Visit note: gantry paint sprayer for workshop spray booths

The customer is a service company that refurbishes field equipment in regional workshops and builds its own workshop machines. It wants 40 gantry paint sprayers a year: one automatic gun on three straight axes, able to tilt and turn. Painters now spray the covers by hand, and the coats vary.

**Work**
- Covers 700 mm long, 520 to 680 mm wide, up to 150 mm high and 10 kg each.
- Top and all four edges are painted in one clamping, with the nozzle 200 mm off the surface.
- The gun must run 150 mm past the sides and 50 mm past front and back.
- The next cover is loaded while one is painted. Changing over takes 3 s at most.

**Gun**
- 3 kg with its fittings; at least 1.2 m/s across the cover; tilt of 80° either way.

**Booth**
- Room for the machine and its moving work: 2.6 m wide, 2.4 m deep, 2.2 m high.
- Everything comes in through a door 1.0 m wide and 2.0 m high.
- The floor carries 600 kg. There is a water curtain at the back, overspray everywhere, and up to 40 mm of standing water.

**Supplies**
- 220 V, 3 kW, and air at 0.6 MPa. The customer's control cabinet stands outside the booth, on the left, and isn't part of the mass.

**Safety**
- Controlled emergency stop to EN 60204-1, category 1, with everything at rest within 1 s. Nothing may sink when power fails.

**Service**
- One technician with hand tools changes a worn drive part or the gun head without lifting off the gantry's bridge. Wearing parts should be catalogue items.

**Cost**
- 13,000 euros per machine, built and tested, without the cabinet.

Processes and suppliers are open.

**Design reasoning**

Heights are above the booth floor. Moving masses are estimates until weighed: 14 kg for mast, head and loaded gun, 26 kg with the carriage, 66 kg with the bridge.

## Two covers in a 2.6 m booth

**1. A swing arm changes the covers.** A 680 x 700 cover turns in a circle of radius √(340² + 350²) = 488 mm. A two-table shuttle needs three such places side by side, 3 x 976 = 2,928 mm, which is too wide. An arm with a spindle 460 mm either side of its pivot sweeps 948 mm, 72 mm inside the side tubes at 1,020. Only one cover may spin at a time, with the other held square: 488 + 350 = 838 mm, against 920 between spindles.

**2. The spindles also spin the cover.** This brings every edge to the gun. It also shortens the front-to-back stroke, because the back strip can be painted after a half turn.

## A frame that comes through the door

**3. Two welded side frames, three bolted cross beams.** A frame welded in one piece wouldn't pass the door. Each side frame is 232 wide and 1,196 high. Steel tube 80 x 80 x 4 serves the cost aim better than aluminium profile with its connectors. Its 19 m weigh about 177 kg (9.2 kg/m); an 8 mm wall (16.4 kg/m) would add about 140 kg and break the 600 kg limit. With 500 N in the middle of a 1,650 span, a side tube sags FL³/48EI = 0.2 mm. Shims of 2 to 6 mm at the beams' left ends set the rails parallel.

**4. Openings stay above the water.** The rear feet, nearest the curtain, stand in wells 178 high. The arm's base is a welded pan anchored by outside lugs, so its floor has no hole.

## Moving the gun fast and cheaply

**5. Belts for X and Y.** At 1.2 m/s a screw of 20 mm lead turns at 3,600 rpm; a 20 mm screw 1.6 m long whips at about 1,300. We build the belt modules ourselves from one base and one cover extrusion, with the same pulley cheeks throughout. A closed box extrusion backs the X module against twist, since the mast hangs behind it.

**6. One Y motor.** Driving one side only would rack a bridge whose rails are 1,980 apart. Two servos need a second drive and gearbox. One 750 W servo with a cross shaft costs less, and clamping couplings let the bridge be squared.

**7. Rack and pinion for Z.** A snapped belt would drop the mast, whatever the motor's brake does. The rail and rack ride on the mast; blocks and gearbox stay on the carriage.

**8. A fork head.** The tilt shaft crosses the turn axis, 196 mm above the nozzle. The turn motor sits inside the tilting case, where covers keep overspray off it. With its brake it is 104 mm long. To come off its reducer it must rise 25 mm inside the case, where a top wall of 8 mm would leave 22; the wall is 3 mm thick and leaves 27.

| Axis | Worst need | Drive: rated / peak |
|---|---|---|
| X | 26 kg x 1.5 m/s / 0.065 s = 600 N | 239 / 718 N |
| Y | 66 kg x 0.75 / 0.045 = 1,100 N | 851 / 2,553 N |
| Z | 14 kg x (9.8 + 0.5 / 0.025) = 417 N | 564 / 1,693 N |
| Tilt | 30 N x 0.196 m + 1 for the bracket = 6.9 N m held, about 26 when Y, Z and tilt brake at once | 11.5 / 34.6 N m |
| Turn | 30 N x 0.022 m = 0.7 N m held, about 2.5 in an emergency stop | 5.8 / 17.3 N m |
| Index | about 11 kg m² x 3.9 rad/s² = 43 N m | 105 / 315 N m |
| Spin | about 1.0 kg m² x 28 rad/s² = 28 N m | 11.2 / 33.6 N m |

The Y couplings are the weak link. The heavier side takes 46 kg x 16.7 m/s² x 0.024 m = 18 N m of their 25. A stop at full motor torque would put 30 N m on each even if they shared it equally, so the braking ramps are part of the design.

## Holding and turning the cover

**9. Arm.** A 5 mm steel channel carries both spin drives under a sheet hood. With 170 N at a spindle, 415 mm from the pivot flange, it sees about 10 MPa. A crossed roller bearing (29.5 kN static) takes the tilting load of one loaded end. The arm swings back and forth through 180°, so its leads pass through a hollow pivot without a slip ring.

**10. Fixture.** A steel cross has rests on its short bar, and a dog and a toggle clamp on its long bar. The dog slides in a slot and the clamp moves in 20 mm steps, for widths from 470 to 750. Each spindle carries one, since with a single fixture nothing could be loaded while a cover is painted.

## Stopping, and getting 20 lines to a moving bridge

**11. Ramp first, then power off.** The slowest ramp is 0.45 s; at 0.5 s the power goes and the Z, tilt and turn brakes close. Limit sensors leave room to brake: on X, 15 mm of delay and 49 of braking, in 65. The delay assumes 10 ms; it must be measured, and the sensors moved inward if it is longer.

**12. Lines.** The right Y module stands inboard to leave a trough for a 93 wide cable carrier. Two smaller carriers lie side by side in a tray on the bridge. The turn motor's leads enter the head through a hollow trunnion; a 300 mm loop of conduit takes the tilt.

## Making, at 40 machines a year

- Frame: sawn tube and laser-cut plate, welded; module pads milled afterwards.
- Columns, covers, tray and hood: laser-cut and folded sheet.
- Module bases, covers, mast and bridge beam: extruded, then drilled; rail seats milled.
- Cheeks, sliders, fork and head case: milled aluminium.
- Shafts, pivot, spindles and trunnions: turned.
- Guards: printed nylon, which needs no tooling.
- Bought: servos, reducers, rails, belts, pulleys, bearings, carriers, gun, regulators, valve, touch panel, sensors.

## Assembly

1. Set the wells and side frames, bolt in the beams, shim and anchor.
2. Set the base, index drive, arm, spindles and fixtures.
3. Fit the Y gearbox, cross shafts and Y modules; couple them.
4. Lay on the bridge and square it with the coupling caps slack.
5. Fit carriage, mast and pinion; test the brake.
6. Hang the head, plug it in and clamp the gun.
7. Fit controls, lines and hoses; set the pilot valve's regulator to 0.4 MPa with a test gauge; test the earth; set the ramps; test the stop.

Service: each belt is an open length, clamped at the slider's tail and reached by taking off an end cap and sliding the cover back. On X, two of the six clamp screws lie behind the edge of the carriage plate, 19 mm clear of it, and need a short key. The couplings drop out between their shafts. Once the gun is off its thumb screws, the head comes off with eight screws and two plugs.

## Check against the brief

- Cover widths: met, 470 to 750. Length: met, the rests span 700. Mass: met, 10 kg per spindle; they are in the 170 N that give the arm about 10 MPa, and mild steel yields at 235.
- Height: met, 187 mm at 200 mm spray distance.
- Side overrun: met, 266 mm at the nearer end.
- Front and back overrun: missed in one pass. The gun reaches 332 mm behind the cover's centre, or 370 when turned half round, and 400 is needed. A half turn of the cover brings that strip to the front, where it reaches 618.
- Four edges: to be tested. At 200 mm they are sprayed up to about 50° off square, because the tilt shaft gets only 249 mm in front of a 700 mm cover. If that coat fails, Y must reach further forward and Z lower, and the stations' spacing and the frame's width must grow to make room for the head. Missed on the two patches, about 10 x 10 mm, that the dogs mask. Any dog on an edge masks some of it, so we ask the buyer: may these two be touched up by hand?
- Changeover: about 2.4 s (180° at 90°/s plus ramps), to be tested.
- Loading while painting: the covers have room; both spindles have a fixture, and a cover turning at the back stays 920 - 838 = 82 mm clear of the one being loaded. The loader's safety isn't shown: nothing moves without the booth's guard on the loading side, and no screen parts the stations. One must be drawn, with room for the head, whose tilt shaft now works up to 249 - 220 = 29 mm over the waiting cover, and the guard arranged so that loading doesn't stop the painting.
- Gun: met; 3 kg, 1.5 m/s (600 rpm x 150 mm), tilt 90°.
- Room: met; 2,320 wide over the wells, 2,173 deep with a turning cover, 1,902 high with the mast up.
- Door: met, by the side frames' 232 x 1,196.
- Mass: met on the design figure of 514 kg, or 534 with two covers, of 600; to be weighed.
- Standing water: met; the lowest openings are at 54 in the columns and 68 in the base. Splashes from the curtain: not shown; the Y motor points at it, and its sealing grade has to be specified.
- 220 V, 3 kW: not shown. The motors' rated outputs add up to 3,250 W before losses, and each peaks at three times its own. The draw over a whole cycle has to be worked out, and moves staggered where it passes 3 kW.
- Air: to be tested. Regulators bring the atomising and fan air down to the gun's 0.3 to 0.4 MPa. Its piston would get the full 0.6 through the pilot valve, so that valve has a regulator of its own in its inlet, set to 0.4.
- Stop within 1 s: 0.5 s by the ramps, to be tested. Sinking: brakes on Z, tilt and turn, to be tested loaded. Without the turn's brake a tilted gun could swing down by up to 45 mm.
- Service: to be tested; the layout leaves the bridge in place.
- Catalogue wearing parts: met for belts, rails and bearings; missed for the rack and pinion, which we make. Both must be bought as stock parts of module 1.5, and their fit on mast, shaft and guard has to be worked out.
- Cost: not costed; parts, assembly and testing must be priced against the 13,000 euros before release. Steel tube, own belt modules, one Y motor and worm gearboxes serve it.

Fire, not accepted: the motors have no Ex rating, so solvent-borne paint needs the site's own assessment first. Every electrical part inside the zones it finds must then be rated for them or moved out. Such motors are bulkier, so the head's size is open along with the added cost and mass.

Weak spot, still open: the belt modules have no seal strips, so overspray gets in and they need cleaning; the Z rail and rack lie bare. Strips for the 16 mm slots between base and cover, and a cover for rail and rack, must be added.

To the buyer: the model that follows doesn't yet contain the changes against fire and overspray, the screen between the stations, nor the stock rack and pinion. The first three hold up its release, and so do the rack and pinion, since the mast's extrusion die depends on them.

design.py (build123d, millimetres) builds the pieces and their assembly, and ends with product, the parts list, where each made piece names the folder of its shop programs. Its other words: bodies: what moves as one, the first standing still; joins: how the copies of a body hold; joints: a tree, each at 0 in the pose drawn; stops: copies that meet at the end of a range; couples: gears, screws, belts and cables; cables: drawn only; order: each copy with the way it comes from, and how far; show: about six seconds of the product at work; stands: false if it is held, hung or bolted down; mounted: what a wall, door or bench holds; yearly: how many are made in a year; spec: the ratings, loads, sizes and flows of such a product; turn: leaves its place by turning; drives: what moves each axis; tools: tool points with their payload. Part 1 of 6:

FILE: design.py
"""Gantry paint sprayer: three linear axes and a two-axis head carry a spray gun over a two-station swing arm."""

import math
from collections import defaultdict
from contextlib import contextmanager

from build123d import *


# ---- Standard sizes
PITCH = {3: 0.5, 4: 0.7, 5: 0.8, 6: 1, 8: 1.25, 10: 1.5, 12: 1.75, 16: 2}  # ISO metric coarse
TAP_DRILL = {3: 2.5, 4: 3.3, 5: 4.2, 6: 5, 8: 6.8, 10: 8.5, 12: 10.2, 16: 14}
CLEAR = {3: 3.4, 4: 4.5, 5: 5.5, 6: 6.6, 8: 9, 10: 11}
CAP_HEAD = {3: (5.5, 2.5), 4: (7, 3), 5: (8.5, 4), 6: (10, 5), 8: (13, 6), 10: (16, 8)}  # ISO 4762: head, key
SUNK_HEAD = 2.24  # ISO 10642: head over thread diameter
KEY = {8: (3, 1.8), 10: (3, 1.8), 14: (5, 3), 15: (5, 3), 16: (5, 3), 18: (6, 3.5), 19: (6, 3.5), 20: (6, 3.5), 35: (10, 5)}  # DIN 6885 by shaft: width, depth in the shaft
CLINCH_HOLE, CLINCH_BODY = 5.4, (7.9, 2)  # self-clinching nut M4
KEY_HEIGHT = {3: 3, 5: 5, 6: 6, 10: 8}
BEARING = {6001: (12, 28, 8), 6002: (15, 32, 9), 6205: (25, 52, 15), 6804: (20, 32, 7)}
LEAD_IN = 0.5  # chamfer at bores, spigots and shaft ends
SLIP = 0.04  # comes off a shaft that slides into its hub
PRESS, SEAT = 0.02, 0.01  # interference of a bearing in a turning bore (N7), and on its shaft (k5)
GLAND, GLAND_PITCH, GLAND_THREAD_L = 12, 1.5, 8  # cable gland M12
SHEET = 2
EDGE_BREAK = 0.3  # what is too long for the tumbler is brushed at the bench; drawn on the pieces whose cut edges a hand meets
FIXING_HOLE = 15  # the largest hole that lies under a head or nut
ANCHOR_HOLE = 13.5  # for M12 resin anchors, which also seal their holes

# ---- Frame; z = 0 is the booth's raised floor, which the sill hides
OUTER, INNER, DEPTH, TOP = 1100, 880, 1820, 1250
TUBE, NARROW_TUBE, WALL, TUBE_R = 80, 50, 4, 8  # EN 10219 hollow sections
PAD_T, PAD_W = 10, 60
TUBE_TOP = TOP - PAD_T
POST_Y = 10  # front posts stand behind the column's face
REAR_Y = DEPTH - TUBE / 2
SIDE_START = POST_Y + TUBE
SIDE_L = DEPTH - TUBE - SIDE_START
FOOT_Z, FOOT_T = 54, 16
POST_Z = FOOT_Z + FOOT_T
TIE_Z, TOP_TUBE_Z, TROUGH_TUBE_Z, REAR_BEAM_Z = 470, TUBE_TOP - TUBE / 2, 1100, 1190  # centre lines
FRONT_BEAM_Y, SPUR_L, CAP_T, VENT = 210, 240, 3, 6.5
END_T, END_L, SHORT_END_L = 8, 190, 135  # end plates of the cross beams
END_HOLES = [(x, y) for x in (-20, 20) for y in (-80, -55, 55, 80)]
SHORT_END_HOLES = [(x, y) for x, y in END_HOLES if y < 0]
SHIM_T = 4  # 2 to 6, picked at each beam's left end to set the Y rails parallel
BEAM_L = 2 * (INNER - PAD_T - END_T) - SHIM_T
GUSSET_Y, GUSSET_T = (620, 1170), 10
TROUGH_FOLD = [(0, 28), (0, 0), (OUTER - INNER - TUBE, 0), (OUTER - INNER - TUBE, TOP - TROUGH_TUBE_Z - TUBE / 2)]
WINDOW_R, LEAD_HOLE, BOX_HOLE = 10, 7, 12  # cable ways
TROUGH_HOLE = (34, 1550, 46, 90)  # across, along, width, length
WELL_X, WELL_Y, WELL_L, WELL_W, WELL_H, PLATE_T = 990, 1765, 340, 240, 178, 4  # red-brown boxes round the rear posts
WELL_FOLD = [(-WELL_W / 2, WELL_H), (-WELL_W / 2, 0), (WELL_W / 2, 0), (WELL_W / 2, WELL_H)]
FOOT_D, FOOT_H, FOOT_STUD, FOOT_LUG, NUT_H = 80, 35, 80, 65, 14.8  # bolt-down levelling foot M16
REAR_LUG_TURN = math.asin((REAR_Y - WELL_Y) / FOOT_LUG)  # brings a rear foot's anchor onto the middle line of its well

# ---- Columns; x is measured outward from the column's inner face
COLUMN_W = OUTER - INNER
COLUMN_LIP = 30  # carries the back cover
COLUMN_FOLD = [(COLUMN_LIP, SIDE_START), (-SHEET, SIDE_START), (-SHEET, 0), (COLUMN_W + SHEET, 0), (COLUMN_W + SHEET, SIDE_START)]
STRIP_X, STRIP_W, STRIP_FOOT, SEAM = 87, 84, 110, 0.8
STRIP_TOP = {-1: 1162, 1: 1055}
GAUGE_Z, REGULATOR_Z = {-1: [950], 1: [965, 745]}, {-1: [830], 1: [855, 635]}
GAUGE_D, BEZEL_D, REGULATOR_NECK = 40, 56, 33
SPARE_HOLES, SPARE_D, STRIP_PIN_HOLE = (710, 592), 38, (1071, 4.5)
FACE_HOLES, FACE_HOLE_D = [(188, 958), (153, 878)], 9
BOX_AT, BOX_W, BOX_H, BOX_BASE, BOX_DEPTH = (112, 1179), 106, 68, 16, 44  # button box for two 22 mm buttons
BOX_HOLES = [(x, y) for x in (-46, 46) for y in (-27, 27)]
START_X, STOP_X, BOX_LEAD_HOLE = -21, 18, (0, -22)
BACK_W, BACK_Z = 192, (POST_Z + 6, TROUGH_TUBE_Z + TUBE / 2 - 2)
BACK_SCREW_X, BACK_SCREW_Z = (19, COLUMN_W - TUBE / 2), (100, 400, 560, 970, 1025)
DOOR_Z, DOOR_GAP = (517, 1000), 1  # the right column's door, behind the regulators and gauges
BACK_CABLE_HOLE = (66, 1080, 66, 60)  # across, height, width, length
CONDUITS_AT, CONDUIT_D, CONDUIT_THREAD, SCREEN_ENTRY = [(58, 190), (58, 130)], 36, 40, (58, 260)
SOCKET_AT, SOCKET_CUT = {"Socket": (58, 310), "Encoder socket": (108, 310), "Control socket": (108, 420)}, (35, 65)  # heavy-duty connectors, size 10 B
SOCKET_CODE = {"Socket": -12, "Encoder socket": -4, "Control socket": 4, "Arm socket": 12}  # where each has its coding pin, so that no plug fits another
SILL = [(-790, 245, 180), (-650, 205, 190), (-330, 185, 172), (-30, 185, 190), (380, 185, 204), (790, 245, 160)]  # the upper conduit's way from column to column
LOWER_CONDUIT, SILL_TIES, TIE_D = (-30, -26), (1, 3, 4, 5), 4
SOCKET_HOLES = [(x, y) for x in (-16, 16) for y in (-41.5, 41.5)]
UNION_AT, UNION_D = {-1: [(116, 130), (116, 190)], 1: [(116, 130), (116, 190), (116, 230)]}, 14  # bulkhead unions for air and paint
MANIFOLD_AT, MANIFOLD_HOLES = (88, 360), [(-30, 0), (30, 0)]
VALVE_AT, VALVE_HOLES = (88, 480), [(-22, 0), (0, 0)]
EARTH_X, BASE_EARTH, BACK_EARTH = 85, (70, 120), (58, 420)  # M5 earth points in the foot plates, the base and the left back cover
BOARD_AT, BOARD_W, BOARD_L, BOARD_T, STANDOFF = (86, 615), 90, 130, 1.6, 15
BOARD_INPUTS = [f"{axis} {k}" for axis in "yxz" for k in ("low", "home", "high")] + ["tilt home", "turn home", "start"]
BOARD_PLUGS = {name: (30 if k // 6 else -30, 47 - 13 * (k % 6)) for k, name in enumerate(BOARD_INPUTS)}
BOARD_PLUGS |= {"stop": (-24, -52), "screen": (0, -52), "valve": (24, -52), "controller": (0, 15)}
BOARD_HOLES = [(x, y) for x in (-40, 40) for y in (-60, 60)]

# ---- Touch screen; its bracket is drawn out from the column's side (x) and up from the case's back edge (y)
SCREEN_Y, SCREEN_Z, SCREEN_SLOPE = 45, 1050, 45
CASE_W, CASE_H, CASE_D, BEZEL_T = 196, 138, 48, 6
BRACKET_Y, BRACKET_W, BRACKET_REACH, BRACKET_DROP, BRACKET_TAB = 6, 110, 112, 143, 32
BRACKET_FOLD = [(0, BRACKET_TAB), (0, 0), (BRACKET_REACH, -BRACKET_REACH), (0, -BRACKET_DROP), (0, -BRACKET_DROP - BRACKET_TAB)]
BRACKET_SCREWS = [(y, z) for y in (22, 66) for z in (21, -BRACKET_DROP - 18)]
CASE_DOWN = 78  # from the bracket's upper bend to the case's middle
CASE_SCREWS = [(x, y) for x in (-25, 55) for y in (-40, 40)]
SCREEN_SCREW_X, SCREEN_SCREW_Z, SCREEN_GLAND = (-82, 82), 34, (0, 16)
CASE_FOLD = [(-CASE_H / 2, CASE_D), (-CASE_H / 2, 0), (CASE_H / 2, 0), (CASE_H / 2, CASE_D)]

# ---- Belt module, the same for X and Y: x along it from the idler end, y across, z up from its base
MODULE_W, MODULE_H, MODULE_WALL_H, MODULE_INSIDE = 64, 80, 51, 47
SEAT_H, FLOOR_H, COVER_Z = 23, 22, 67
PORT_Y, PORT_Z, DOWEL_Z, COVER_PORT_Z, DOWEL_D, DOWEL_L = 27.5, 16, 45, 73.5, 4, 16
HOLD_Y = 18.5  # screws that hold the module down
AXIS_H = 33.3  # centre height of a UCP204 pillow block
CHEEK_L, CHEEK_GAP, CHEEK_FLOOR, CHEEK_HOLE, END_CAP_T = 70, 14, 4, 26, 6
AXLE_L, AXLE_COLLAR, JACK_Y, TAKE_UP, AXLE_SLOT = 50, 15, 19, 12, 12.2
SHAFT_D, STUB, PULLEY_KEY_L, STUB_KEY_L = 15, 22, 20, 16
BELT_PITCH, BELT_W, BELT_BACK, BELT_TOOTH, PULLEY_TEETH = 5, 20, 1.75, 2, 30  # HTD 5M
PULLEY_D, PULLEY_FACE, PULLEY_FLANGE = 46.6, 22, 51
LEAD, BELT_WAY, TOOTH_GAP, TOOTH_DEPTH = BELT_PITCH * PULLEY_TEETH, BELT_W + 2, 3.2, 2.2
RAIL_W, RAIL_H, RAIL_PITCH, RAIL_SINK, GUIDE_H = 20, 17.5, 60, 8.5, 30  # profile rail 20, ISO 12090
BLOCK_L, BLOCK_W, BLOCK_SPACING = 77.5, 44, 140
BLOCK_HOLES = [(x, y) for x in (-18, 18) for y in (-16, 16)]
SLIDER_Z = SEAT_H + GUIDE_H
SLIDER_L, SLIDER_W, SLIDER_T, EAR_W, EAR_H = 220, 96, 12, 14, 31
SLIDER_TAIL, CLAMP_X, TAIL_WAY = 90, 155, {"Y": 1, "X": -1}  # the tail brings the belt clamp out from under the load
EAR_HOLES = [(x, y) for x in (-90, 90) for y in (-41, 41)]
CLAMP_L, CLAMP_W, CLAMP_T, CLAMP_TEETH, CLAMP_GAP = 88, 42, 8, 17, 0.4  # eight teeth hold each end of the belt
CLAMP_HOLES = [(x, y) for x in (-34, 0, 34) for y in (-16, 16)]
STOP_L, STOP_Y, STOP_T, STOP_SCREW_Z, STOP_SINK, STOP_RELIEF = 40, (-10, 40), 20, 36, 8, (25, 1)
STOP_HOLES, STOP_BUFFER_Y, BUFFER_D, BUFFER_L, BUFFER_STUD = [(-12, 0), (12, 0)], 27, 20, 20, 10
OVERTRAVEL = {"X": 65, "Y": 25, "Z": 12}  # from limit sensor to buffer: 10 ms at full speed, and the way to brake from it
HOME_STEP = {"X": 40, "Y": 40, "Z": 24}  # the home sensor lies so far inside a limit
SENSOR_L, SENSOR_W, SENSOR_T, SENSOR_REACH, SENSOR_GAP = 28, 17, 14, 21, 2
SENSOR_HOLES = [(-4.5, 0), (4.5, 0)]

# ---- Y axis
Y_MODULE_X, Y_START, Y_LENGTH, Y_RAIL = {-1: -1056, 1: 924}, 245, 1500, 1260
BRIDGE_Y, Y_RANGE = 825, (-410, 590)  # stroke
Y_HOLDS = (40, 400, 900, 1450)
PAD_START = 160
CROSS_D, CROSS_GAP, CROSS_KEY_L = 20, 40, 28  # with its coupling out, each half of the cross shaft slides through the gap and out of the gearbox
COUPLING_D, COUPLING_HUB, COUPLING_SLIT, COUPLING_SCREW_Y, COUPLING_SEAT = 40, 21, 1, 14, 4.5
COUPLING_L = CROSS_GAP + 2 * COUPLING_HUB
CROSS_ENDS = tuple(Y_MODULE_X[s] - s * (MODULE_W / 2 + STUB + CROSS_GAP) for s in (-1, 1))
CROSS_MIDDLE, CROSS_L = sum(CROSS_ENDS) / 2, (CROSS_ENDS[1] - CROSS_ENDS[0]) / 2
PILLOW_X, PILLOW_BOLTS, PILLOW_RING, PILLOW_SCREW_Z, RISER = (-700, 600), 95, 30, 13.5, (40, 130, 20)
GEARBOX_KEY_L = 56
GUARD_WALL, GUARD_GAP, COUPLING_GUARD_L, GUARD_SKIRT, GUARD_FLANGE = 3, 2, COUPLING_L + 6, 40, 6

# ---- X axis
FOOT_PLATE_T = 12
FOOT_PLATE_Z = TOP + SLIDER_Z + EAR_H
BEAM_Y, BEAM_Z = 830, FOOT_PLATE_Z + FOOT_PLATE_T + MODULE_W / 2
X_START, X_LENGTH, X_RAIL = -930, 1900, 1620
SLIDER_X, X_RANGE = 160, (-805, 565)  # stroke
CLEAT_X, CLEAT_L, CLEAT_H, CLEAT_W, CLEAT_T, CLEAT_PITCH, CLEAT_BOLT = {-1: -895, 1: 925}, 60, 60, 40, 8, 30, 27
X_HOLDS = tuple(x - X_START + d * CLEAT_PITCH / 2 for x in CLEAT_X.values() for d in (-1, 1))
BRIDGE_BEAM_AT, BRIDGE_BEAM_L, BRIDGE_BEAM_PITCH = 940, 1720, 240  # along the X module, which it backs between the feet
BRIDGE_BEAM_HOLDS = tuple(BRIDGE_BEAM_AT + (k - 3.5) * BRIDGE_BEAM_PITCH for k in range(8))
FOOT_PLATE_REACH, FOOT_PLATE_FRONT = {-1: 200, 1: 180}, -150
FOOT_PLATE_LIP = 1  # past the slider, so that the countersinks keep a land beside the broken edge
TRAY_X, TRAY_Y, TRAY_W, TRAY_H = (-1094, 966), 720, 136, 27
LANE_Y = {"mast": TRAY_Y + 35, "carriage": TRAY_Y - 35}  # the two X carriers lie side by side, so that the mast's sinks past the carriage's
TRAY_FOLD = [(-TRAY_W / 2, TRAY_H), (-TRAY_W / 2, 0), (TRAY_W / 2, 0), (TRAY_W / 2, TRAY_H)]
TRAY_SCREWS = {-1: [(-960, TRAY_Y), (-880, TRAY_Y)], 1: [(905, TRAY_Y), (945, TRAY_Y)]}
HANGER_T = 3
HANGER_X, HANGER_Y, HANGER_W, HANGER_H = 1102, 980, 60, 100  # carries the end of the Y cable carrier
HANGER_FOLD = [(-45, 0), (0, 0), (0, HANGER_H), (-105, HANGER_H)]
HANGER_SCREWS = [(-22, 15), (-22, 45)]
CARRIER_H, CARRIER_W, CARRIER_END_L = 28, 56, 40
CARRIER_INSIDE, CARRIER_FLOOR, CARRIER_HOLES = 48, 3, [(0, -15), (0, 15)]
Y_CARRIER_H, Y_CARRIER_W, Y_CARRIER_INSIDE = 35, 93, (25, 77)  # cable carrier 25 x 77
Y_CARRIER_BAYS, SEPARATOR_T, SEPARATOR_L = (20, 31, 22), 2, 8  # for sensor leads, servo leads and hoses, from the module outward; a shelf halves each
Y_BAY_EDGES = [sum(Y_CARRIER_BAYS[:k]) + k * SEPARATOR_T - Y_CARRIER_INSIDE[1] / 2 for k in range(len(Y_CARRIER_BAYS))]
Y_CARRIER_X, Y_CARRIER_ANCHOR, X_CARRIER_ANCHORS = 1047, 960, {"mast": 20, "carriage": 140}  # fixed ends
Y_ANCHOR_SCREWS = [Y_CARRIER_X + y for _, y in CARRIER_HOLES]

# ---- Carriage and Z axis; x and y of these pieces are measured from the middle of the mast's face
MAST_X, CARRIAGE_T = 122, 12
CARRIAGE_Y = BEAM_Y + SLIDER_Z + EAR_H
MAST_Y = CARRIAGE_Y + CARRIAGE_T + GUIDE_H
CARRIAGE_SPAN, CARRIAGE_BOTTOM, CARRIAGE_TOP, TONGUE_W, TONGUE_END = (-92, 174), -50, 56, 64, -92
Z_BLOCKS, Z_RANGE = (14, -66), (-220, 130)  # stroke
DECK_Z, DECK_FRONT, DECK_LUG = BEAM_Z + CARRIAGE_TOP, -120, 10
DECK_SCREW_X, DECK_DOWEL_X = (-76, 0, 164), (-58, 150)
DOWEL_SLOT = (6, DOWEL_D + SLIP)  # the deck's left dowel stands in a slot that points at the right one
MAST_W, MAST_D, MAST_FLANGE, MAST_WALL, MAST_BODY = 80, 40, 8, 6, 24
MAST_Z, MAST_TOP, MAST_HOLE = 1044, 1770, (1700, 20)
HEAD_SOCKET_X, HEAD_SOCKET_Z, HEAD_PLUG_TURN = -8, {"tilt": 1125, "turn": 1170}, {"tilt": 0, "turn": 125}  # M23 connectors behind the mast
HEAD_SOCKET_HOLES, HEAD_SOCKET_FLANGE, HEAD_PLUG_OUTLET = [(x, y) for x in (-14, 14) for y in (-14, 14)], (35, 3), (42, 0, 37)
HOSE_CLIP, HOSE_X, HOSE_CLIP_Z = 20, -46, (1380, 1200)  # P-clips hold the gun's hoses behind the mast, clear of the carriage
Z_RAIL, Z_RAIL_MID = 540, 1398
MODULE, PINION_TEETH, PINION_W, PINION_HUB, BACKLASH = 1.5, 48, 12, (34, 18), 0.1  # rack drive
RACK_SIDE, RACK_TEETH, RACK_BELOW, RACK_SCREWS, RACK_SCREW_X = 15, 86, 33, (30, 145, 260, 375), 5.5
RACK_PITCH = math.pi * MODULE
PINION_R = MODULE * PINION_TEETH / 2
PINION_X, Z_GEARBOX_BACK, DECK_BACK = MAST_BODY + RACK_SIDE - MODULE + PINION_R, -10, -6
PINION_HEAD, PINION_SHAFT_L = (30, 4), 106
PINION_GUARD_DEPTH, PINION_GUARD_LUG, PINION_GUARD_SCREW_X = 40, (60, 12), (-20, 20)
Z_LIMIT = CARRIAGE_T / 2 + BUFFER_L + OVERTRAVEL["Z"]
Z_SENSOR_Z = (Z_LIMIT, -Z_LIMIT - HOME_STEP["Z"], -Z_LIMIT)  # low, home, high, from the deck's middle: the rising mast's lower stop meets home first, so Z homes upward
Z_SENSOR_PLATE, Z_SENSOR_SCREWS = (30, -76, 52, 6), (-84, -70)
CARRIAGE_ARM_X, CARRIAGE_ARM_Y, ARM_W, ARM_T, CARRIAGE_ARM_RISE = 150, -118, 44, 6, 60
CARRIAGE_ARM_FOLD = [(LANE_Y["carriage"] - MAST_Y - CARRIAGE_ARM_Y - CARRIER_W / 2, CARRIAGE_ARM_RISE), (0, CARRIAGE_ARM_RISE), (0, 0), (40, 0)]
CARRIAGE_ARM_SCREWS = [(27, -11), (27, 11)]
MAST_ARM_X, MAST_ARM_Z = 0, 1730
MAST_ARM_FOLD = [(LANE_Y["mast"] - MAST_Y - CARRIER_W / 2, 0), (0, 0), (0, MAST_TOP - MAST_ARM_Z)]
MAST_ARM_SCREWS = [(28, -12), (28, 12)]

# ---- Head; sizes from the point where its two axes cross
HEAD_Y, TILT_Z = MAST_Y + MAST_D / 2, 915
FORK_GAP, FORK_T, FORK_BELOW, YOKE_W, YOKE_H, YOKE_T = 48, 12, 35, 124, 56, 8
YOKE_Z, YOKE_MAST_X = (14, 42), 13
FORK_HOLES, FORK_LIP = [(x, y) for x in (-12, 12) for y in (-19, 19)], 28
HEAD_W, HEAD_D, HEAD_BELOW, HEAD_ABOVE, HEAD_WALL, HEAD_CORNER = 76, 52, 77, 123, 8, 7
HEAD_TOP = 3  # the top wall is thin, so that the turn motor can rise off its reducer inside the case
HEAD_SCREWS = [(x, z) for x in (-34, 34) for z in (-60, 25, 108)]
HEAD_LEAD_HOLE, SENSOR_SPACER = (22, 52), 10  # in the front cover, which carries the turn sensor
TRUNNION_FLANGE, TRUNNION_T, TRUNNION_PCD, TRUNNION_SPIGOT, TRUNNION_SPIGOT_L, TRUNNION_BORE = 46, 5, 35, 20, 4, 12
NOSE_D, NOSE_PROUD, TRUNNION_MOUTH = 19.5, 1, 1.5  # the hollow trunnion's nose passes its bearing and the gland plate
HEAD_CONDUIT_D, HEAD_GLAND, HEAD_GLAND_TAP = 16, 16, 11  # corrugated polyurethane conduit, 12 inside, in a gland M16 x 1.5, EN 60423
GRIP_BORE, GRIP_D, GRIP_L, GRIP_SQUEEZE, GRIP_SLEEVE_L = 9.5, HEAD_GLAND - GLAND_PITCH, 12, 1, 14  # the grommet that grips the leads in the trunnion
TILT_SHAFT, TILT_SHAFT_END, TILT_KEY_L = 14, 66, 28
GLAND_PLATE_D, GLAND_PLATE_T, GLAND_PLATE_BORE = 54, 8, 21
BEVEL_CUBE, BEVEL_TOWER, FLAG_SCREWS, FLAG_W, FLAG_Y, FLAG_T = 56, 30, [(0, -11), (0, 11)], 30, (-40, 20), 6
TILT_STOPS, TILT_STOP_D, TILT_STOP_L = [(-22, 22), (22, 22)], 10, 11  # the flag meets them at 95 degrees either way
TURN_PCD, TURN_PILOT, TURN_SHAFT, TURN_SHAFT_L, TURN_SHOULDER, END_WASHER = 35, 22, 10, 36, 14, (16, 2)
BAR_X, BAR_TOP, BAR_H, BAR_T, KNOB_X, KNOB_DOWN, KNOB_D = (-58, 36), -82, 32, 20, (-43, 20), 16, 32
GUN_AT, GUN_ROD_X, GUN_ROD_D, GUN_ROD_L, GUN_PLATE_T = (12, -19, -152), -16, 10, 42, 8
GUN_ROD_FLAT, GUN_ROD_FLAT_Z = 1, (22, 36)  # for the gun's screw, so that it goes back on with the same aim
NOZZLE = 44  # from the gun's mounting rod to its tip
TILT_RANGE, TURN_RANGE = (-90, 90), (-180, 180)

# ---- Swing arm, its base and the fixture
ARM_Y, ARM_Z, ARM_L, ARM_WIDTH, ARM_H, ARM_BEVEL, STATION = 730, 250, 1026, 200, 100, 18, 460
CHANNEL_T, CHANNEL_H, SPACER_H = 5, 50, 3  # spacers lift each gearbox's pilot off the channel, which stays shut against splashes
HOOD_GAP = 0.75  # each side, for two bends and two coats of paint; its screws spring the hood's sides in with about 300 N each
CHANNEL_HALF = ARM_WIDTH / 2 - SHEET - HOOD_GAP
CHANNEL_FOLD = [(x * CHANNEL_HALF, y) for x, y in ((-1, CHANNEL_H), (-1, 0), (1, 0), (1, CHANNEL_H))]
HOOD_FOLD = [(s * (ARM_WIDTH / 2 - dx), y) for s in (1, -1) for dx, y in [(0, 0), (0, ARM_H - ARM_BEVEL), (ARM_BEVEL, ARM_H)][::s]]
HOOD_SCREW_Y, HOOD_SCREW_Z = (-380, 0, 380), 30
BASE_X, BASE_W, BASE_H, TABLE_X, TABLE_T = (-480, 180), 400, 170, -130, 15
BASE_FOLD = [(-BASE_W / 2, BASE_H), (-BASE_W / 2, 0), (BASE_W / 2, 0), (BASE_W / 2, BASE_H)]
ANCHOR_LUG, ANCHOR_Y, BASE_SOCKET_Z = (55, 50, 10), 150, 112  # the base is anchored outside, so that its pan has no hole
LID_X, LID_Y, LID_SCREW_X, LID_SCREW_Y = (-503, -85), (-298, 340), (-466, -108), (-160, 160)
LEDGE, LID_SEAL_T, LID_GAP, LID_SEAL_W = (20, 10), 2, 1.6, 12
SLEW_D, SLEW_OD, SLEW_H, SLEW_PITCH, SLEW_INNER, SLEW_OUTER, SLEW_HOLES = 55, 120, 15, 85, 65, 105, 8  # crossed roller bearing RU85
SLEW_FACE_D, SLEW_Z = 140, BASE_H - 1  # its seat, faced after welding
PIVOT_D, PIVOT_BORE, PIVOT_SPIGOT, PIVOT_END, PIVOT_KEY_L = 90, 20, 40, 36, 70
INDEX_PIN_Y, INDEX_PIN_D, INDEX_PIN_L, INDEX_LEAD_HOLE = 72, 12, 77, (50, 170)
INDEX_STOP_R, STOP_LUG, STOP_POST, STOP_POST_X, INDEX_BUFFER = 130, (25, 30), (30, 76), 57, (25, 25)  # the lug meets a buffer 2 degrees beyond each station
CLIP_W, CLIP_LINER, CLIP_LEGS, CLIP_REACH, ARM_CLIP, BASE_CLIP = 12, 2.3, 2, 7.5, (12, 200), (14, -270)  # P-clips; bore and place
CLIP_BLOCK = (35, 15, 10)
HOUSING_D, HOUSING_H, BOSS_D, BOSS_H, SEAL = 80, 21, 48, 53, (25, 37, 7)
HOOD_HOLE, HOOD_SEAL_BORE = 55, 46.5
SPINDLE_D, SPINDLE_FOOT, SPINDLE_TOP, SPINDLE_COLLAR, SPINDLE_KEY_L, HUB_KEY_L = 16, 11, 178, 5, 40, 20
FIXTURE_BAR, LONG_BAR, CROSS_BAR, HUB_D, HUB_H = (25, 10), 850, 700, 30, 26
DOG_X, DOG, DOG_STEP, DOG_SCREWS, DOG_GAP, REST = 295, (30, 32), 8, (-3, 17), 0.2, (25, 20, 12)
WORK_H = FIXTURE_BAR[1] + REST[2]  # the work lies on both rests and both dogs' steps, so far over the long bar and clear of the clamp
TOGGLE_X, TOGGLE_HOLES, TOGGLE_STROKE, PLUNGER_D, PLUNGER_Z, PLUNGER_STUD = 170, [(-75, 0), (-55, 0)], 20, 10, 12.5, 10
FIXTURE_STEPS = range(-60, 81, 20)  # the clamp is moved by these steps and the dog slides as far in a slot, for work of any width from 470 to 750
DOG_WASHER = (5.3, 10, 1)  # ISO 7089 M5, under each screw in the slot
BALANCE_X, BALANCE = -175, (25, 20, 16)

# ---- Drives
# Servo by watts: flange, pilot, bolt circle, screw, shaft, shaft length
SERVO = {100: (40, 30, 46, 4, 8, 25), 200: (60, 50, 70, 5, 14, 30), 400: (60, 50, 70, 5, 14, 30), 750: (80, 70, 90, 6, 19, 35)}
SERVO_L, SERVO_TORQUE = {100: 82, 200: 76, 400: 90, 750: 110}, {100: 0.32, 200: 0.64, 400: 1.27, 750: 2.39}
SERVO_FLANGE_T, BRAKE_L, SPIGOT_H = 8, 22, 2.5
# Worm gearbox NMRV by centre distance: half size, thickness, bore, bolt circle, pilot, screw, servo, neck
WORM = {30: (40, 62, 14, 65, 55, 6, 200, 15), 40: (50, 71, 18, 75, 60, 6, 750, 15), 75: (86, 114, 35, 115, 95, 8, 750, 20)}
WORM_RATIO, WORM_EFFICIENCY = {30: 25, 40: 10, 75: 80}, {30: 0.7, 40: 0.85, 75: 0.55}
WORM_FEET = [(x, z) for x in (-35, 35) for z in (-30, 30)]
PLANETARY_L, X_RATIO, HEAD_RATIO, PLANETARY_EFFICIENCY = 58, 5, {"tilt": 40, "turn": 20}, 0.9

RIGHT, LEFT, BACK, FRONT, UP, DOWN = (1, 0, 0), (-1, 0, 0), (0, 1, 0), (0, -1, 0), (0, 0, 1), (0, 0, -1)
ADD, CUT = Mode.ADD, Mode.SUBTRACT
ON_BASE = (Align.CENTER, Align.CENTER, Align.MIN)


# ---------------------------------------------------------------- features, used inside BuildPart


def at(origin=(0, 0, 0), z=UP, x=None):
    """A place: its origin, and where its z and x axes point."""
    return Plane(origin, x_dir=x or (BACK if abs(z[0]) > 0.99 else RIGHT), z_dir=z).location


def around(centre, holes):
    return [(centre[0] + x, centre[1] + y) for x, y in holes]


def level(points, z=0):
    return [(x, y, z) for x, y in points]


def ring_of(diameter, count=4, start=45):
    turns = [math.radians(start + 360 * k / count) for k in range(count)]
    return [(diameter / 2 * math.cos(t), diameter / 2 * math.sin(t)) for t in turns]


def block(x0, x1, y0, y1, z0, z1, mode=ADD):
    with Locations((x0, y0, z0)):
        Box(x1 - x0, y1 - y0, z1 - z0, align=Align.MIN, mode=mode)


def rod(d, length, points=((0, 0, 0),), way=UP, mode=ADD):
    with Locations(*(at(p, way) for p in points)):
        Cylinder(d / 2, length, align=ON_BASE, mode=mode)


def drill(d, depth, points, way=DOWN):
    rod(d, depth, points, way, CUT)


def cone(d0, d1, length, points, way, mode=CUT):
    with Locations(*(at(p, way) for p in points)):
        Cone(d0 / 2, d1 / 2, length, align=ON_BASE, mode=mode)


def blind(d, depth, points, way=DOWN):
    """A hole that ends in the drill's point."""
    drill(d, depth, points, way)
    cone(d, 0, 0.3 * d, [Vector(p) + Vector(way) * depth for p in points], way)


def tap(m, depth, points, way=DOWN):
    """A blind thread, drilled three pitches deeper."""
    blind(TAP_DRILL[m], depth + 3 * PITCH[m], points, way)
    drill(m, depth, points, way)


def countersink(m, depth, points, way=DOWN):
    drill(CLEAR[m], depth, points, way)
    cone(SUNK_HEAD * m, CLEAR[m], (SUNK_HEAD * m - CLEAR[m]) / 2, points, way)


def seat(d, depth, point, way=DOWN):
    """A bore with a lead-in."""
    drill(d, depth, [point], way)
    cone(d + 2 * LEAD_IN, d, LEAD_IN, [point], way)


def window(width, length, radius, depth, place):
    """A cut-out with round corners, from the place along its z axis."""
    with BuildSketch(Plane(place)) as shape:
        RectangleRounded(width, length, radius)
    extrude(shape.sketch, depth, dir=Plane(place).z_dir, mode=CUT)


def outline(points, radius=0, plane=Plane.XY):
    with BuildSketch(plane) as shape:
        with BuildLine():
            Polyline(*points, close=True)
        make_face()
        if radius:
            fillet(shape.vertices(), radius)
    return shape.sketch


def flat(x0, x1, y0, y1, thickness, radius=2):
    """A plate on z = 0."""
    extrude(outline([(x0, y0), (x1, y0), (x1, y1), (x0, y1)], radius), thickness, dir=UP)


def turned(profile, mode=ADD):
    """A body about z from its half section: (diameter, z), or (diameter, z, chamfer)."""
    corners = [Vector(p[0] / 2, p[1]) for p in profile]
    points = []
    for k, (corner, size) in enumerate(zip(corners, profile)):
        neighbours = corners[k - 1], corners[(k + 1) % len(corners)]
        points += [corner + (n - corner).normalized() * size[2] for n in neighbours] if len(size) > 2 else [corner]
    revolve(outline(points, plane=Plane.XZ), Axis.Z, mode=mode)


def folded(fold, thickness, z0, z1):
    """Sheet along z, bent at a radius of one thickness; the metal lies to the left of the line."""
    line = [Vector(p) for p in fold]
    ways = [(b - a).normalized() for a, b in zip(line, line[1:])]
    lefts = [Vector(-w.Y, w.X) for w in ways]
    far = [p + (a + b) * (thickness / (1 + a.dot(b))) for p, a, b in zip(line, lefts[:1] + lefts, lefts + lefts[-1:])]
    with BuildSketch() as section:
        add(outline(line + far[::-1]))
        for k in range(1, len(line) - 1):
            outer, inner = (line[k], far[k]) if ways[k - 1].cross(ways[k]).Z > 0 else (far[k], line[k])
            for corner, radius in ((outer, 2 * thickness), (inner, thickness)):
                fillet(section.vertices().sort_by_distance(corner)[0], radius)
    extrude(Pos(0, 0, z0) * section.sketch, z1 - z0, dir=UP)


def break_edges(sheet, size, thickness=SHEET):
    """Chamfers the outline and the openings of a sheet on both faces; a size of 0 leaves the blank as it is cut."""
    def across(edge):
        return edge.geom_type == GeomType.LINE and abs(edge.length - thickness) < 1e-4

    cuts = sheet.faces().filter_by(lambda face: any(map(across, face.edges())))
    if size:
        chamfer([edge for edge in cuts.edges() if not across(edge) and not (edge.is_closed and 2 * edge.radius <= FIXING_HOLE)], size)


def break_ends(length, axis=Axis.Z):
    """Chamfers both sawn ends of a length of stock, inside and out."""
    faces = length.faces().sort_by(axis)
    chamfer(faces[0].edges() + faces[-1].edges(), EDGE_BREAK)


def hollow_section(length, width=TUBE):
    with BuildSketch() as section:
        RectangleRounded(width, TUBE, TUBE_R)
        RectangleRounded(width - 2 * WALL, TUBE - 2 * WALL, TUBE_R - WALL, mode=CUT)
    extrude(section.sketch, length)


def key_floor(shaft):
    return shaft / 2 - KEY[shaft][1]


def key_top(shaft):
    return key_floor(shaft) + KEY_HEIGHT[KEY[shaft][0]]


def keyway_top(shaft):
    return key_top(shaft) + 0.3


def key_bed(shaft, z, length, mode=CUT):
    """The round-ended seat of a key on the +x side of a shaft along z; added, it is the key of a bought shaft."""
    with BuildSketch(Plane((key_floor(shaft), 0, z), x_dir=UP, z_dir=RIGHT)) as bed:
        SlotOverall(length, KEY[shaft][0])
    extrude(bed.sketch, key_top(shaft) - key_floor(shaft), dir=RIGHT, mode=mode)


def keyed_bore(shaft, z0, z1):
    """A hub's bore along z with its keyway toward +x."""
    drill(shaft, z1 - z0, [(0, 0, z0)], UP)
    block(0, keyway_top(shaft), -KEY[shaft][0] / 2, KEY[shaft][0] / 2, z0, z1, CUT)


def hexagon(across, z0, z1, mode=ADD):
    with BuildSketch(Plane.XY.offset(z0)) as shape:
        RegularPolygon(across / 2, 6, major_radius=False)
    extrude(shape.sketch, z1 - z0, mode=mode)


# ---------------------------------------------------------------- frame


def vented_tube(length, width=TUBE):
    with BuildPart() as tube:
        hollow_section(length, width)
        drill(VENT, WALL, [(0, TUBE / 2, length / 2)], FRONT)  # lets the air out while it is welded
    return tube.part


def make_front_post():
    with BuildPart() as post:
        hollow_section(TUBE_TOP - POST_Z)
        drill(4, WALL, [(0, TUBE / 2, z - POST_Z) for z in BACK_SCREW_Z], FRONT)
    return post.part


def make_rear_post():
    with BuildPart() as post:
        add(vented_tube(TUBE_TOP - POST_Z))
        break_ends(post)
    return post.part


def make_inner_post():
    return vented_tube(TUBE_TOP - TUBE - POST_Z, NARROW_TUBE)


def make_header():
    return vented_tube(COLUMN_W - TUBE)


def make_post_link():
    return vented_tube(COLUMN_W - TUBE - NARROW_TUBE)


def make_side_tube():
    return vented_tube(SIDE_L)


def make_trough_tube():
    with BuildPart() as tube:
        add(vented_tube(SIDE_L))
        drill(4, WALL, [(x - OUTER + TUBE / 2, -TUBE / 2, Y_CARRIER_ANCHOR - SIDE_START) for x in Y_ANCHOR_SCREWS], BACK)
    return tube.part


def make_beam_spur():
    return vented_tube(SPUR_L)


def make_cross_beam():
    return vented_tube(BEAM_L)


def make_tube_cap():
    with BuildPart() as cap:
        with BuildSketch():
            RectangleRounded(TUBE - WALL, TUBE - WALL, TUBE_R - WALL / 2)
        extrude(amount=CAP_T)
    return cap.part


def make_foot_plate():
    with BuildPart() as plate:
        flat(TUBE / 2 - COLUMN_W, TUBE / 2, -TUBE / 2, TUBE / 2, FOOT_T, 4)
        drill(16, FOOT_T, [(0, 0, FOOT_T)])
        drill(5, FOOT_T, [(-EARTH_X, 0, FOOT_T)])
    return plate.part


def bolting_plate(y0, y1, thickness, hole, holes):
    with BuildPart() as plate:
        flat(-TUBE / 2, TUBE / 2, y0, y1, thickness, 3)
        drill(hole, thickness, level(holes, thickness))
    return plate.part


def make_end_plate():
    return bolting_plate(-END_L / 2, END_L / 2, END_T, CLEAR[8], END_HOLES)


def make_short_end_plate():
    return bolting_plate(-END_L / 2, SHORT_END_L - END_L / 2, END_T, CLEAR[8], SHORT_END_HOLES)


def make_shim():
    return bolting_plate(-END_L / 2, END_L / 2, SHIM_T, CLEAR[8], END_HOLES)


def make_short_shim():
    return bolting_plate(-END_L / 2, SHORT_END_L - END_L / 2, SHIM_T, CLEAR[8], SHORT_END_HOLES)


def make_beam_pad():
    return bolting_plate(-END_L / 2, END_L / 2, PAD_T, 8, END_HOLES)


def make_short_beam_pad():
    return bolting_plate(-END_L / 2, TUBE_TOP - REAR_BEAM_Z, PAD_T, 8, SHORT_END_HOLES)


def make_gusset():
    """Props the right module's tube from the trough's tube; its origin is the upper tube's inner bottom edge."""
    reach, step = COLUMN_W - TUBE, TOP_TUBE_Z - TROUGH_TUBE_Z - TUBE
    with BuildPart() as gusset:
        extrude(outline([(0, 0), (0, -12), (reach - 14, -step - TUBE), (reach, -step - TUBE), (reach, -step), (TUBE, -step), (TUBE, 0)], 1), GUSSET_T, dir=UP)
    return gusset.part


def make_module_pad():
    """Its top is milled flat on the welded side frame."""
    with BuildPart() as pad:
        block(PAD_START - Y_START, DEPTH - Y_START, -PAD_W / 2, PAD_W / 2, -PAD_T, 0)
        drill(5, PAD_T, [(x, y, 0) for x in Y_HOLDS for y in (-HOLD_Y, HOLD_Y)])
    return pad.part


def make_trough(edge_break=EDGE_BREAK):
    across, along, width, length = TROUGH_HOLE
    with BuildPart() as trough:
        folded(TROUGH_FOLD, SHEET, 0, SIDE_L)
        window(width, length, WINDOW_R, SHEET, at((across, 0, along), BACK))
        drill(CLEAR[4], SHEET, [(x - INNER - TUBE, 0, DEPTH - TUBE - Y_CARRIER_ANCHOR) for x in Y_ANCHOR_SCREWS], BACK)
        break_edges(trough, edge_break)
    return trough.part


def make_riser():
    width, length, height = RISER
    with BuildPart() as riser:
        flat(-width / 2, width / 2, -length / 2, length / 2, height, 4)
        drill(10, height, [(0, s * PILLOW_BOLTS / 2, height) for s in (-1, 1)])
    return riser.part


def make_gearbox_plate():
    _, _, _, circle, pilot, screw, _, _ = WORM[40]
    with BuildPart() as plate:
        flat(REAR_BEAM_Z + TUBE / 2 - TOP - AXIS_H, 44, -TUBE / 2, TUBE / 2, PAD_T)
        drill(pilot + 0.5, PAD_T, [(0, 0, PAD_T)])
        drill(CLEAR[screw], PAD_T, level(ring_of(circle), PAD_T))
    return plate.part


def make_well(edge_break=EDGE_BREAK):
    with BuildPart() as well:
        folded(WELL_FOLD, PLATE_T, -WELL_L / 2 + PLATE_T, WELL_L / 2 - PLATE_T)
        drill(ANCHOR_HOLE, PLATE_T, [(0, 0, OUTER - TUBE / 2 - WELL_X + FOOT_LUG * math.cos(REAR_LUG_TURN))], BACK)
        break_edges(well, edge_break, PLATE_T)
    return well.part


def box_end(width, height, thickness):
    """The plate that closes a channel, with its lower corners round like the bends."""
    with BuildPart() as end:
        with BuildSketch() as shape:
            Rectangle(width, height, align=(Align.CENTER, Align.MIN))
            fillet(shape.vertices().group_by(Axis.Y)[0], 2 * thickness)
        extrude(amount=thickness)
    return end.part


def make_well_end():
    return box_end(WELL_W, WELL_H, PLATE_T)


# ---------------------------------------------------------------- columns and screen


def column_fold(side):
    return [(side * x, y) for x, y in COLUMN_FOLD][::side]


def column(side, edge_break):
    """Wraps the front post; z is the height above the floor."""
    with BuildPart() as shell:
        folded(column_fold(side), SHEET, FOOT_Z, TOP - SHEET)
        for z0, z1 in ((FOOT_Z, POST_Z + 4), (TOP_TUBE_Z - TUBE / 2 - 4, TOP)):  # the lip stops short of foot plate and header
            block(-2 * COLUMN_LIP, 2 * COLUMN_LIP, SIDE_START - 3 * SHEET, SIDE_START, z0, z1, CUT)
        height = STRIP_TOP[side] + SEAM - STRIP_FOOT  # the strip stands on the window's lower edge
        window(STRIP_W + 2 * SEAM, height, 8, SHEET, at((side * STRIP_X, 0, STRIP_FOOT + height / 2), BACK))
        drill(CLINCH_HOLE, SHEET, [(side * BACK_SCREW_X[0], SIDE_START, z) for z in BACK_SCREW_Z], FRONT)
        if side > 0:
            drill(CLINCH_HOLE, SHEET, [(BOX_AT[0] + x, 0, BOX_AT[1] + z) for x, z in BOX_HOLES], BACK)
            drill(BOX_HOLE, SHEET, [(BOX_AT[0] + BOX_LEAD_HOLE[0], 0, BOX_AT[1] + BOX_LEAD_HOLE[1])], BACK)
        else:
            drill(FACE_HOLE_D, SHEET, [(-x, 0, z) for x, z in FACE_HOLES], BACK)
            drill(CLINCH_HOLE, SHEET, [(SHEET, y, SCREEN_Z + z) for y, z in BRACKET_SCREWS], LEFT)
        break_edges(shell, edge_break)
    return shell.part


def make_left_column(edge_break=EDGE_BREAK):
    return column(-1, edge_break)


def make_right_column(edge_break=EDGE_BREAK):
    return column(1, edge_break)


def make_column_cap():
    with BuildPart() as cap:
        flat(-COLUMN_W / 2 - SHEET, COLUMN_W / 2 + SHEET, 0, SIDE_START, SHEET, 2 * SHEET)
    return cap.part


def strip(side, edge_break):
    """The insert that carries the gauges and regulators; y is the height above the floor."""
    with BuildPart() as panel:
        flat(-STRIP_W / 2, STRIP_W / 2, STRIP_FOOT, STRIP_TOP[side], SHEET, 8)
        drill(GAUGE_D + 0.5, SHEET, [(0, z, SHEET) for z in GAUGE_Z[side]])
        drill(REGULATOR_NECK + 0.5, SHEET, [(0, z, SHEET) for z in REGULATOR_Z[side]])
        if side < 0:
            drill(SPARE_D, SHEET, [(0, z, SHEET) for z in SPARE_HOLES])
            drill(STRIP_PIN_HOLE[1], SHEET, [(0, STRIP_PIN_HOLE[0], SHEET)])
        break_edges(panel, edge_break)
    return panel.part


def make_left_strip(edge_break=EDGE_BREAK):
    return strip(-1, edge_break)


def make_right_strip(edge_break=EDGE_BREAK):
    return strip(1, edge_break)


def on_panel(side, points):
    return [(side * x, y, SHEET) for x, y in points]


def back_screws(low, high):
    return [(x, z) for x in BACK_SCREW_X for z in BACK_SCREW_Z if low < z < high]


def back_panel(side, low, high):
    """A sheet of a column's back, notched for the side tubes; y is the height above the floor"""
    with BuildSketch() as shape:
        with Locations((side * (BACK_W + 2) / 2, (low + high) / 2)):
            Rectangle(BACK_W - 2, high - low)
        with Locations(*((side * (COLUMN_W - TUBE / 2), z) for z in (TIE_Z, TROUGH_TUBE_Z))):
            Rectangle(TUBE + 10, TUBE + 12, mode=CUT)
        fillet(shape.vertices(), 3)
    extrude(shape.sketch, SHEET, dir=UP)
    drill(CLEAR[4], SHEET, on_panel(side, back_screws(low, high)))

def entries(side):
    drill(UNION_D + 0.5, SHEET, on_panel(side, UNION_AT[side]))
    drill(CONDUIT_THREAD + 0.5, SHEET, on_panel(side, CONDUITS_AT))


BACK_PANELS = {"Left back": BACK_Z, "Right back": (BACK_Z[0], DOOR_Z[0] - DOOR_GAP), "Board door": DOOR_Z, "Harness plate": (DOOR_Z[1] + DOOR_GAP, BACK_Z[1])}


def make_left_back(edge_break=EDGE_BREAK):
    with BuildPart() as cover:
        back_panel(-1, *BACK_PANELS["Left back"])
        entries(-1)
        for x, y in SOCKET_AT.values():
            window(*SOCKET_CUT, 2, SHEET, Pos(-x, y))
            drill(CLINCH_HOLE, SHEET, on_panel(-1, around((x, y), SOCKET_HOLES)))
        drill(CLEAR[5], SHEET, on_panel(-1, [BACK_EARTH]))
        break_edges(cover, edge_break)
    return cover.part


def make_right_back(edge_break=EDGE_BREAK):
    with BuildPart() as cover:
        back_panel(1, *BACK_PANELS["Right back"])
        entries(1)
        drill(GLAND + 0.5, SHEET, on_panel(1, [SCREEN_ENTRY]))
        drill(CLINCH_HOLE, SHEET, on_panel(1, around(MANIFOLD_AT, MANIFOLD_HOLES) + around(VALVE_AT, VALVE_HOLES)))
        break_edges(cover, edge_break)
    return cover.part


def make_board_door(edge_break=EDGE_BREAK):
    """No line passes through it: it comes off with the board, whose plugged leads hang free for 300 mm, and opens the column."""
    with BuildPart() as door:
        back_panel(1, *BACK_PANELS["Board door"])
        drill(CLEAR[3], SHEET, on_panel(1, around(BOARD_AT, BOARD_HOLES)))
        break_edges(door, edge_break)
    return door.part


def make_harness_plate():
    with BuildPart() as plate:
        back_panel(1, *BACK_PANELS["Harness plate"])
        window(*BACK_CABLE_HOLE[2:], WINDOW_R, SHEET, Pos(*BACK_CABLE_HOLE[:2]))
    return plate.part


def make_board():
    """Gathers the sensor leads and switches the gun's pilot valve"""
    with BuildPart() as board:
        flat(-BOARD_W / 2, BOARD_W / 2, -BOARD_L / 2, BOARD_L / 2, BOARD_T, 0)
        drill(3.2, BOARD_T, level(BOARD_HOLES, BOARD_T))
    return board.part


def case_place():
    """Where the back of the screen's case lies on its bracket, in the bracket's coordinates."""
    slope = math.radians(SCREEN_SLOPE)
    down, out = Vector(math.cos(slope), -math.sin(slope)), Vector(math.sin(slope), math.cos(slope))
    return Plane(down * CASE_DOWN + out * SHEET + Vector(0, 0, -SCREEN_Y), x_dir=DOWN, z_dir=out)


def make_screen_bracket():
    case = case_place()
    with BuildPart() as bracket:
        folded(BRACKET_FOLD, SHEET, -BRACKET_Y - BRACKET_W, -BRACKET_Y)
        drill(CLEAR[4], SHEET, [(0, z, -y) for y, z in BRACKET_SCREWS], RIGHT)
        with Locations(*(case.location * Pos(p) for p in CASE_SCREWS)):
            Cylinder(CLINCH_HOLE / 2, 2 * SHEET, mode=CUT)
    return bracket.part


def make_screen_case():
    with BuildPart() as case:
        folded(CASE_FOLD, SHEET, -CASE_W / 2 + SHEET, CASE_W / 2 - SHEET)
        drill(CLEAR[4], SHEET, [(-y, 0, -x) for x, y in CASE_SCREWS], BACK)
        for s in (-1, 1):
            drill(CLEAR[3], SHEET, [(s * CASE_H / 2, SCREEN_SCREW_Z, z) for z in SCREEN_SCREW_X], (-s, 0, 0))
        drill(GLAND + 0.5, SHEET, [(CASE_H / 2, SCREEN_GLAND[1], SCREEN_GLAND[0])], LEFT)
    return case.part


def make_screen_case_end():
    return box_end(CASE_H, CASE_D, SHEET)


# ---------------------------------------------------------------- belt modules

# For each module: its length, where its slider stands, the slider's range, its rail, and the screws that hold it down
MODULES = {"Y": (Y_LENGTH, BRIDGE_Y - Y_START, Y_RANGE, Y_RAIL, Y_HOLDS), "X": (X_LENGTH, SLIDER_X - X_START, X_RANGE, X_RAIL, X_HOLDS)}
SENSOR_Z = SLIDER_Z - SENSOR_GAP - SENSOR_REACH


def rail_holes(length):
    count = length // RAIL_PITCH
    return [(k - (count - 1) / 2) * RAIL_PITCH for k in range(count)]


def module_stations(axis):
    """Along a module: the middle of its rail, its two stops, and its limit, home and limit sensors."""
    _, slider, (low, high), _, _ = MODULES[axis]
    first, last = slider + low - SLIDER_L / 2 - SLIDER_TAIL * (TAIL_WAY[axis] < 0), slider + high + SLIDER_L / 2 + SLIDER_TAIL * (TAIL_WAY[axis] > 0)
    stop, limit = BUFFER_L + STOP_L / 2, OVERTRAVEL[axis]
    return slider + (low + high) / 2, (first - stop, last + stop), (first + limit, first + limit + HOME_STEP[axis], last - limit)


def module_section(stock=0):
    """The extruded base: a rail seat between two walls, over a tunnel for the belt's return run; stock is milled off the seat."""
    w, i, tunnel = MODULE_W / 2, MODULE_INSIDE / 2, BELT_W / 2 + 1.5
    half = [(w, 0), (w, 5), (w - 3, 5), (w - 3, 9), (w, 9), (w, MODULE_WALL_H), (i, MODULE_WALL_H), (i, FLOOR_H), (tunnel, FLOOR_H), (tunnel, SEAT_H + stock)]
    return half + [(-y, z) for y, z in half[::-1]], [[(-tunnel, 4), (tunnel, 4), (tunnel, 15), (-tunnel, 15)]]


def cover_section():
    w, i = MODULE_W / 2, MODULE_INSIDE / 2 - 0.5
    half = [(i - 3, MODULE_H - 3), (i, MODULE_H - 6), (i, COVER_Z), (w, COVER_Z), (w, MODULE_H - 1), (w - 1, MODULE_H)]
    return half + [(-y, z) for y, z in half[::-1]]


def module_base(axis):
    length, _, _, rail, holds = MODULES[axis]
    middle, stops, sensors = module_stations(axis)
    section, (tunnel,) = module_section()
    wall = (MODULE_W - MODULE_INSIDE) / 2
    with BuildPart() as base:
        extrude(outline(section, plane=Plane.YZ), length, dir=RIGHT)
        extrude(outline(tunnel, plane=Plane.YZ), length, dir=RIGHT, mode=CUT)
        drill(5, 9, [(middle + x, 0, SEAT_H) for x in rail_holes(rail)])
        drill(CLEAR[5], FLOOR_H, [(x, y, FLOOR_H) for x in holds + BRIDGE_BEAM_HOLDS * (axis == "X") for y in (-HOLD_Y, HOLD_Y)])
        drill(6, wall, [(x + dx, -MODULE_W / 2, STOP_SCREW_Z) for x in stops for dx, _ in STOP_HOLES], BACK)
        drill(3, wall, [(x + dx, -MODULE_W / 2, SENSOR_Z) for x in sensors for dx, _ in SENSOR_HOLES], BACK)
        for x, way in ((0, RIGHT), (length, LEFT)):
            tap(5, 16, [(x, y, PORT_Z) for y in (-PORT_Y, PORT_Y)], way)
            blind(DOWEL_D, DOWEL_L / 2 + 2, [(x, y, DOWEL_Z) for y in (-PORT_Y, PORT_Y)], way)
    return base.part


def module_cover(axis):
    length = MODULES[axis][0] + 2 * CHEEK_L
    with BuildPart() as cover:
        extrude(outline(cover_section(), plane=Plane.YZ), length, dir=RIGHT)
        for x, way in ((0, RIGHT), (length, LEFT)):
            tap(5, 16, [(x, y, COVER_PORT_Z) for y in (-PORT_Y, PORT_Y)], way)
    return cover.part


def make_y_base():
    return module_base("Y")


def make_x_base():
    return module_base("X")


def make_y_cover():
    return module_cover("Y")


def make_x_cover():
    return module_cover("X")


CHEEK_T = MODULE_W / 2 - CHEEK_GAP
AXLE_SLOT_DEPTH, AXLE_SHOULDER = AXLE_L / 2 + 0.5 - CHEEK_GAP, PULLEY_FACE / 2 + 1.5 - BEARING[6001][2]


def cheek_blank():
    """Half of a pulley housing, lying on its outer face, with the pulley's axis on z."""
    block(-CHEEK_L / 2, CHEEK_L / 2, -AXIS_H, COVER_Z - AXIS_H, 0, CHEEK_T)
    block(-CHEEK_L / 2, CHEEK_L / 2, -AXIS_H, CHEEK_FLOOR - AXIS_H, 0, MODULE_W / 2 - 0.2)
    z = MODULE_W / 2 - PORT_Y
    drill(CLEAR[5], CHEEK_L, [(-CHEEK_L / 2, PORT_Z - AXIS_H, z)], RIGHT)
    for s in (-1, 1):  # either end may lie against the base
        blind(DOWEL_D, DOWEL_L / 2 + 2, [(s * CHEEK_L / 2, DOWEL_Z - AXIS_H, z)], (-s, 0, 0))


def make_drive_cheek():
    _, outside, width = BEARING[6002]
    with BuildPart() as cheek:
        cheek_blank()
        drill(CHEEK_HOLE, CHEEK_T, [(0, 0, CHEEK_T)])
        seat(outside, width, (0, 0, CHEEK_T))
        drill(5, CHEEK_T, level(ring_of(SERVO[400][2]), CHEEK_T))  # for a 60 mm reducer
    return cheek.part


def make_idler_cheek():
    z = MODULE_W / 2 - JACK_Y
    with BuildPart() as cheek:
        cheek_blank()
        with BuildSketch(Plane.XY.offset(CHEEK_T)):
            SlotCenterToCenter(TAKE_UP, AXLE_SLOT)
        extrude(amount=-AXLE_SLOT_DEPTH, mode=CUT)
        drill(CLEAR[5], CHEEK_L, [(-CHEEK_L / 2, 0, z)], RIGHT)
    return cheek.part


def end_cap(jack_holes):
    with BuildPart() as cap:
        flat(-MODULE_W / 2, MODULE_W / 2, 0, MODULE_H, END_CAP_T)
        drill(CLEAR[5], END_CAP_T, [(x, z, END_CAP_T) for x in (-PORT_Y, PORT_Y) for z in (PORT_Z, COVER_PORT_Z)])
        if jack_holes:  # the heads of the jack screws lie sunk in the cap
            drill(9.5, END_CAP_T, [(x, AXIS_H, END_CAP_T) for x in (-JACK_Y, JACK_Y)])
    return cap.part


def make_drive_cap():
    return end_cap(False)


def make_idler_cap():
    return end_cap(True)


def make_idler_axle():
    d, half, collar = BEARING[6001][0] + SEAT, AXLE_L / 2, AXLE_SHOULDER
    with BuildPart() as axle:
        turned([(0, -half), (d, -half, LEAD_IN), (d, -collar), (AXLE_COLLAR, -collar), (AXLE_COLLAR, collar), (d, collar), (d, half, LEAD_IN), (0, half)])
        drill(5, d, [(-d / 2, 0, z) for z in (-JACK_Y, JACK_Y)], RIGHT)
    return axle.part


STUB_KEY_Z, SEAT_END = MODULE_W / 2 + STUB - 2 - STUB_KEY_L / 2, CHEEK_GAP + BEARING[6002][2] + 1


def make_pulley_shaft():
    journal, stub, end = SHAFT_D + SEAT, SHAFT_D - SLIP, MODULE_W / 2 + STUB
    with BuildPart() as shaft:
        turned([(0, -SEAT_END), (journal, -SEAT_END, LEAD_IN), (journal, SEAT_END), (stub, SEAT_END), (stub, end, LEAD_IN), (0, end)])
        key_bed(SHAFT_D, 0, PULLEY_KEY_L)
        key_bed(SHAFT_D, STUB_KEY_Z, STUB_KEY_L)
    return shaft.part


CROSS_SHOULDER = WORM[40][1] / 2 + SPIGOT_H
CROSS_KEY_Z = CROSS_SHOULDER / 2


def make_cross_shaft():
    """One of two halves; z = 0 is the middle of the gearbox. The far end is plain, for a clamping hub."""
    d = WORM[40][2] - SLIP
    with BuildPart() as shaft:
        turned([(0, 0.5), (d, 0.5, LEAD_IN), (d, CROSS_SHOULDER), (CROSS_D, CROSS_SHOULDER), (CROSS_D, CROSS_L), (0, CROSS_L)])  # bright bar, h9
        key_bed(WORM[40][2], CROSS_KEY_Z, CROSS_KEY_L)
    return shaft.part


BELT_LAND = AXIS_H + PULLEY_D / 2 - SLIDER_Z  # above the slider's underside
SLIDER_BLOCK_HOLES = [(s * BLOCK_SPACING / 2 + x, y) for s in (-1, 1) for x, y in BLOCK_HOLES]
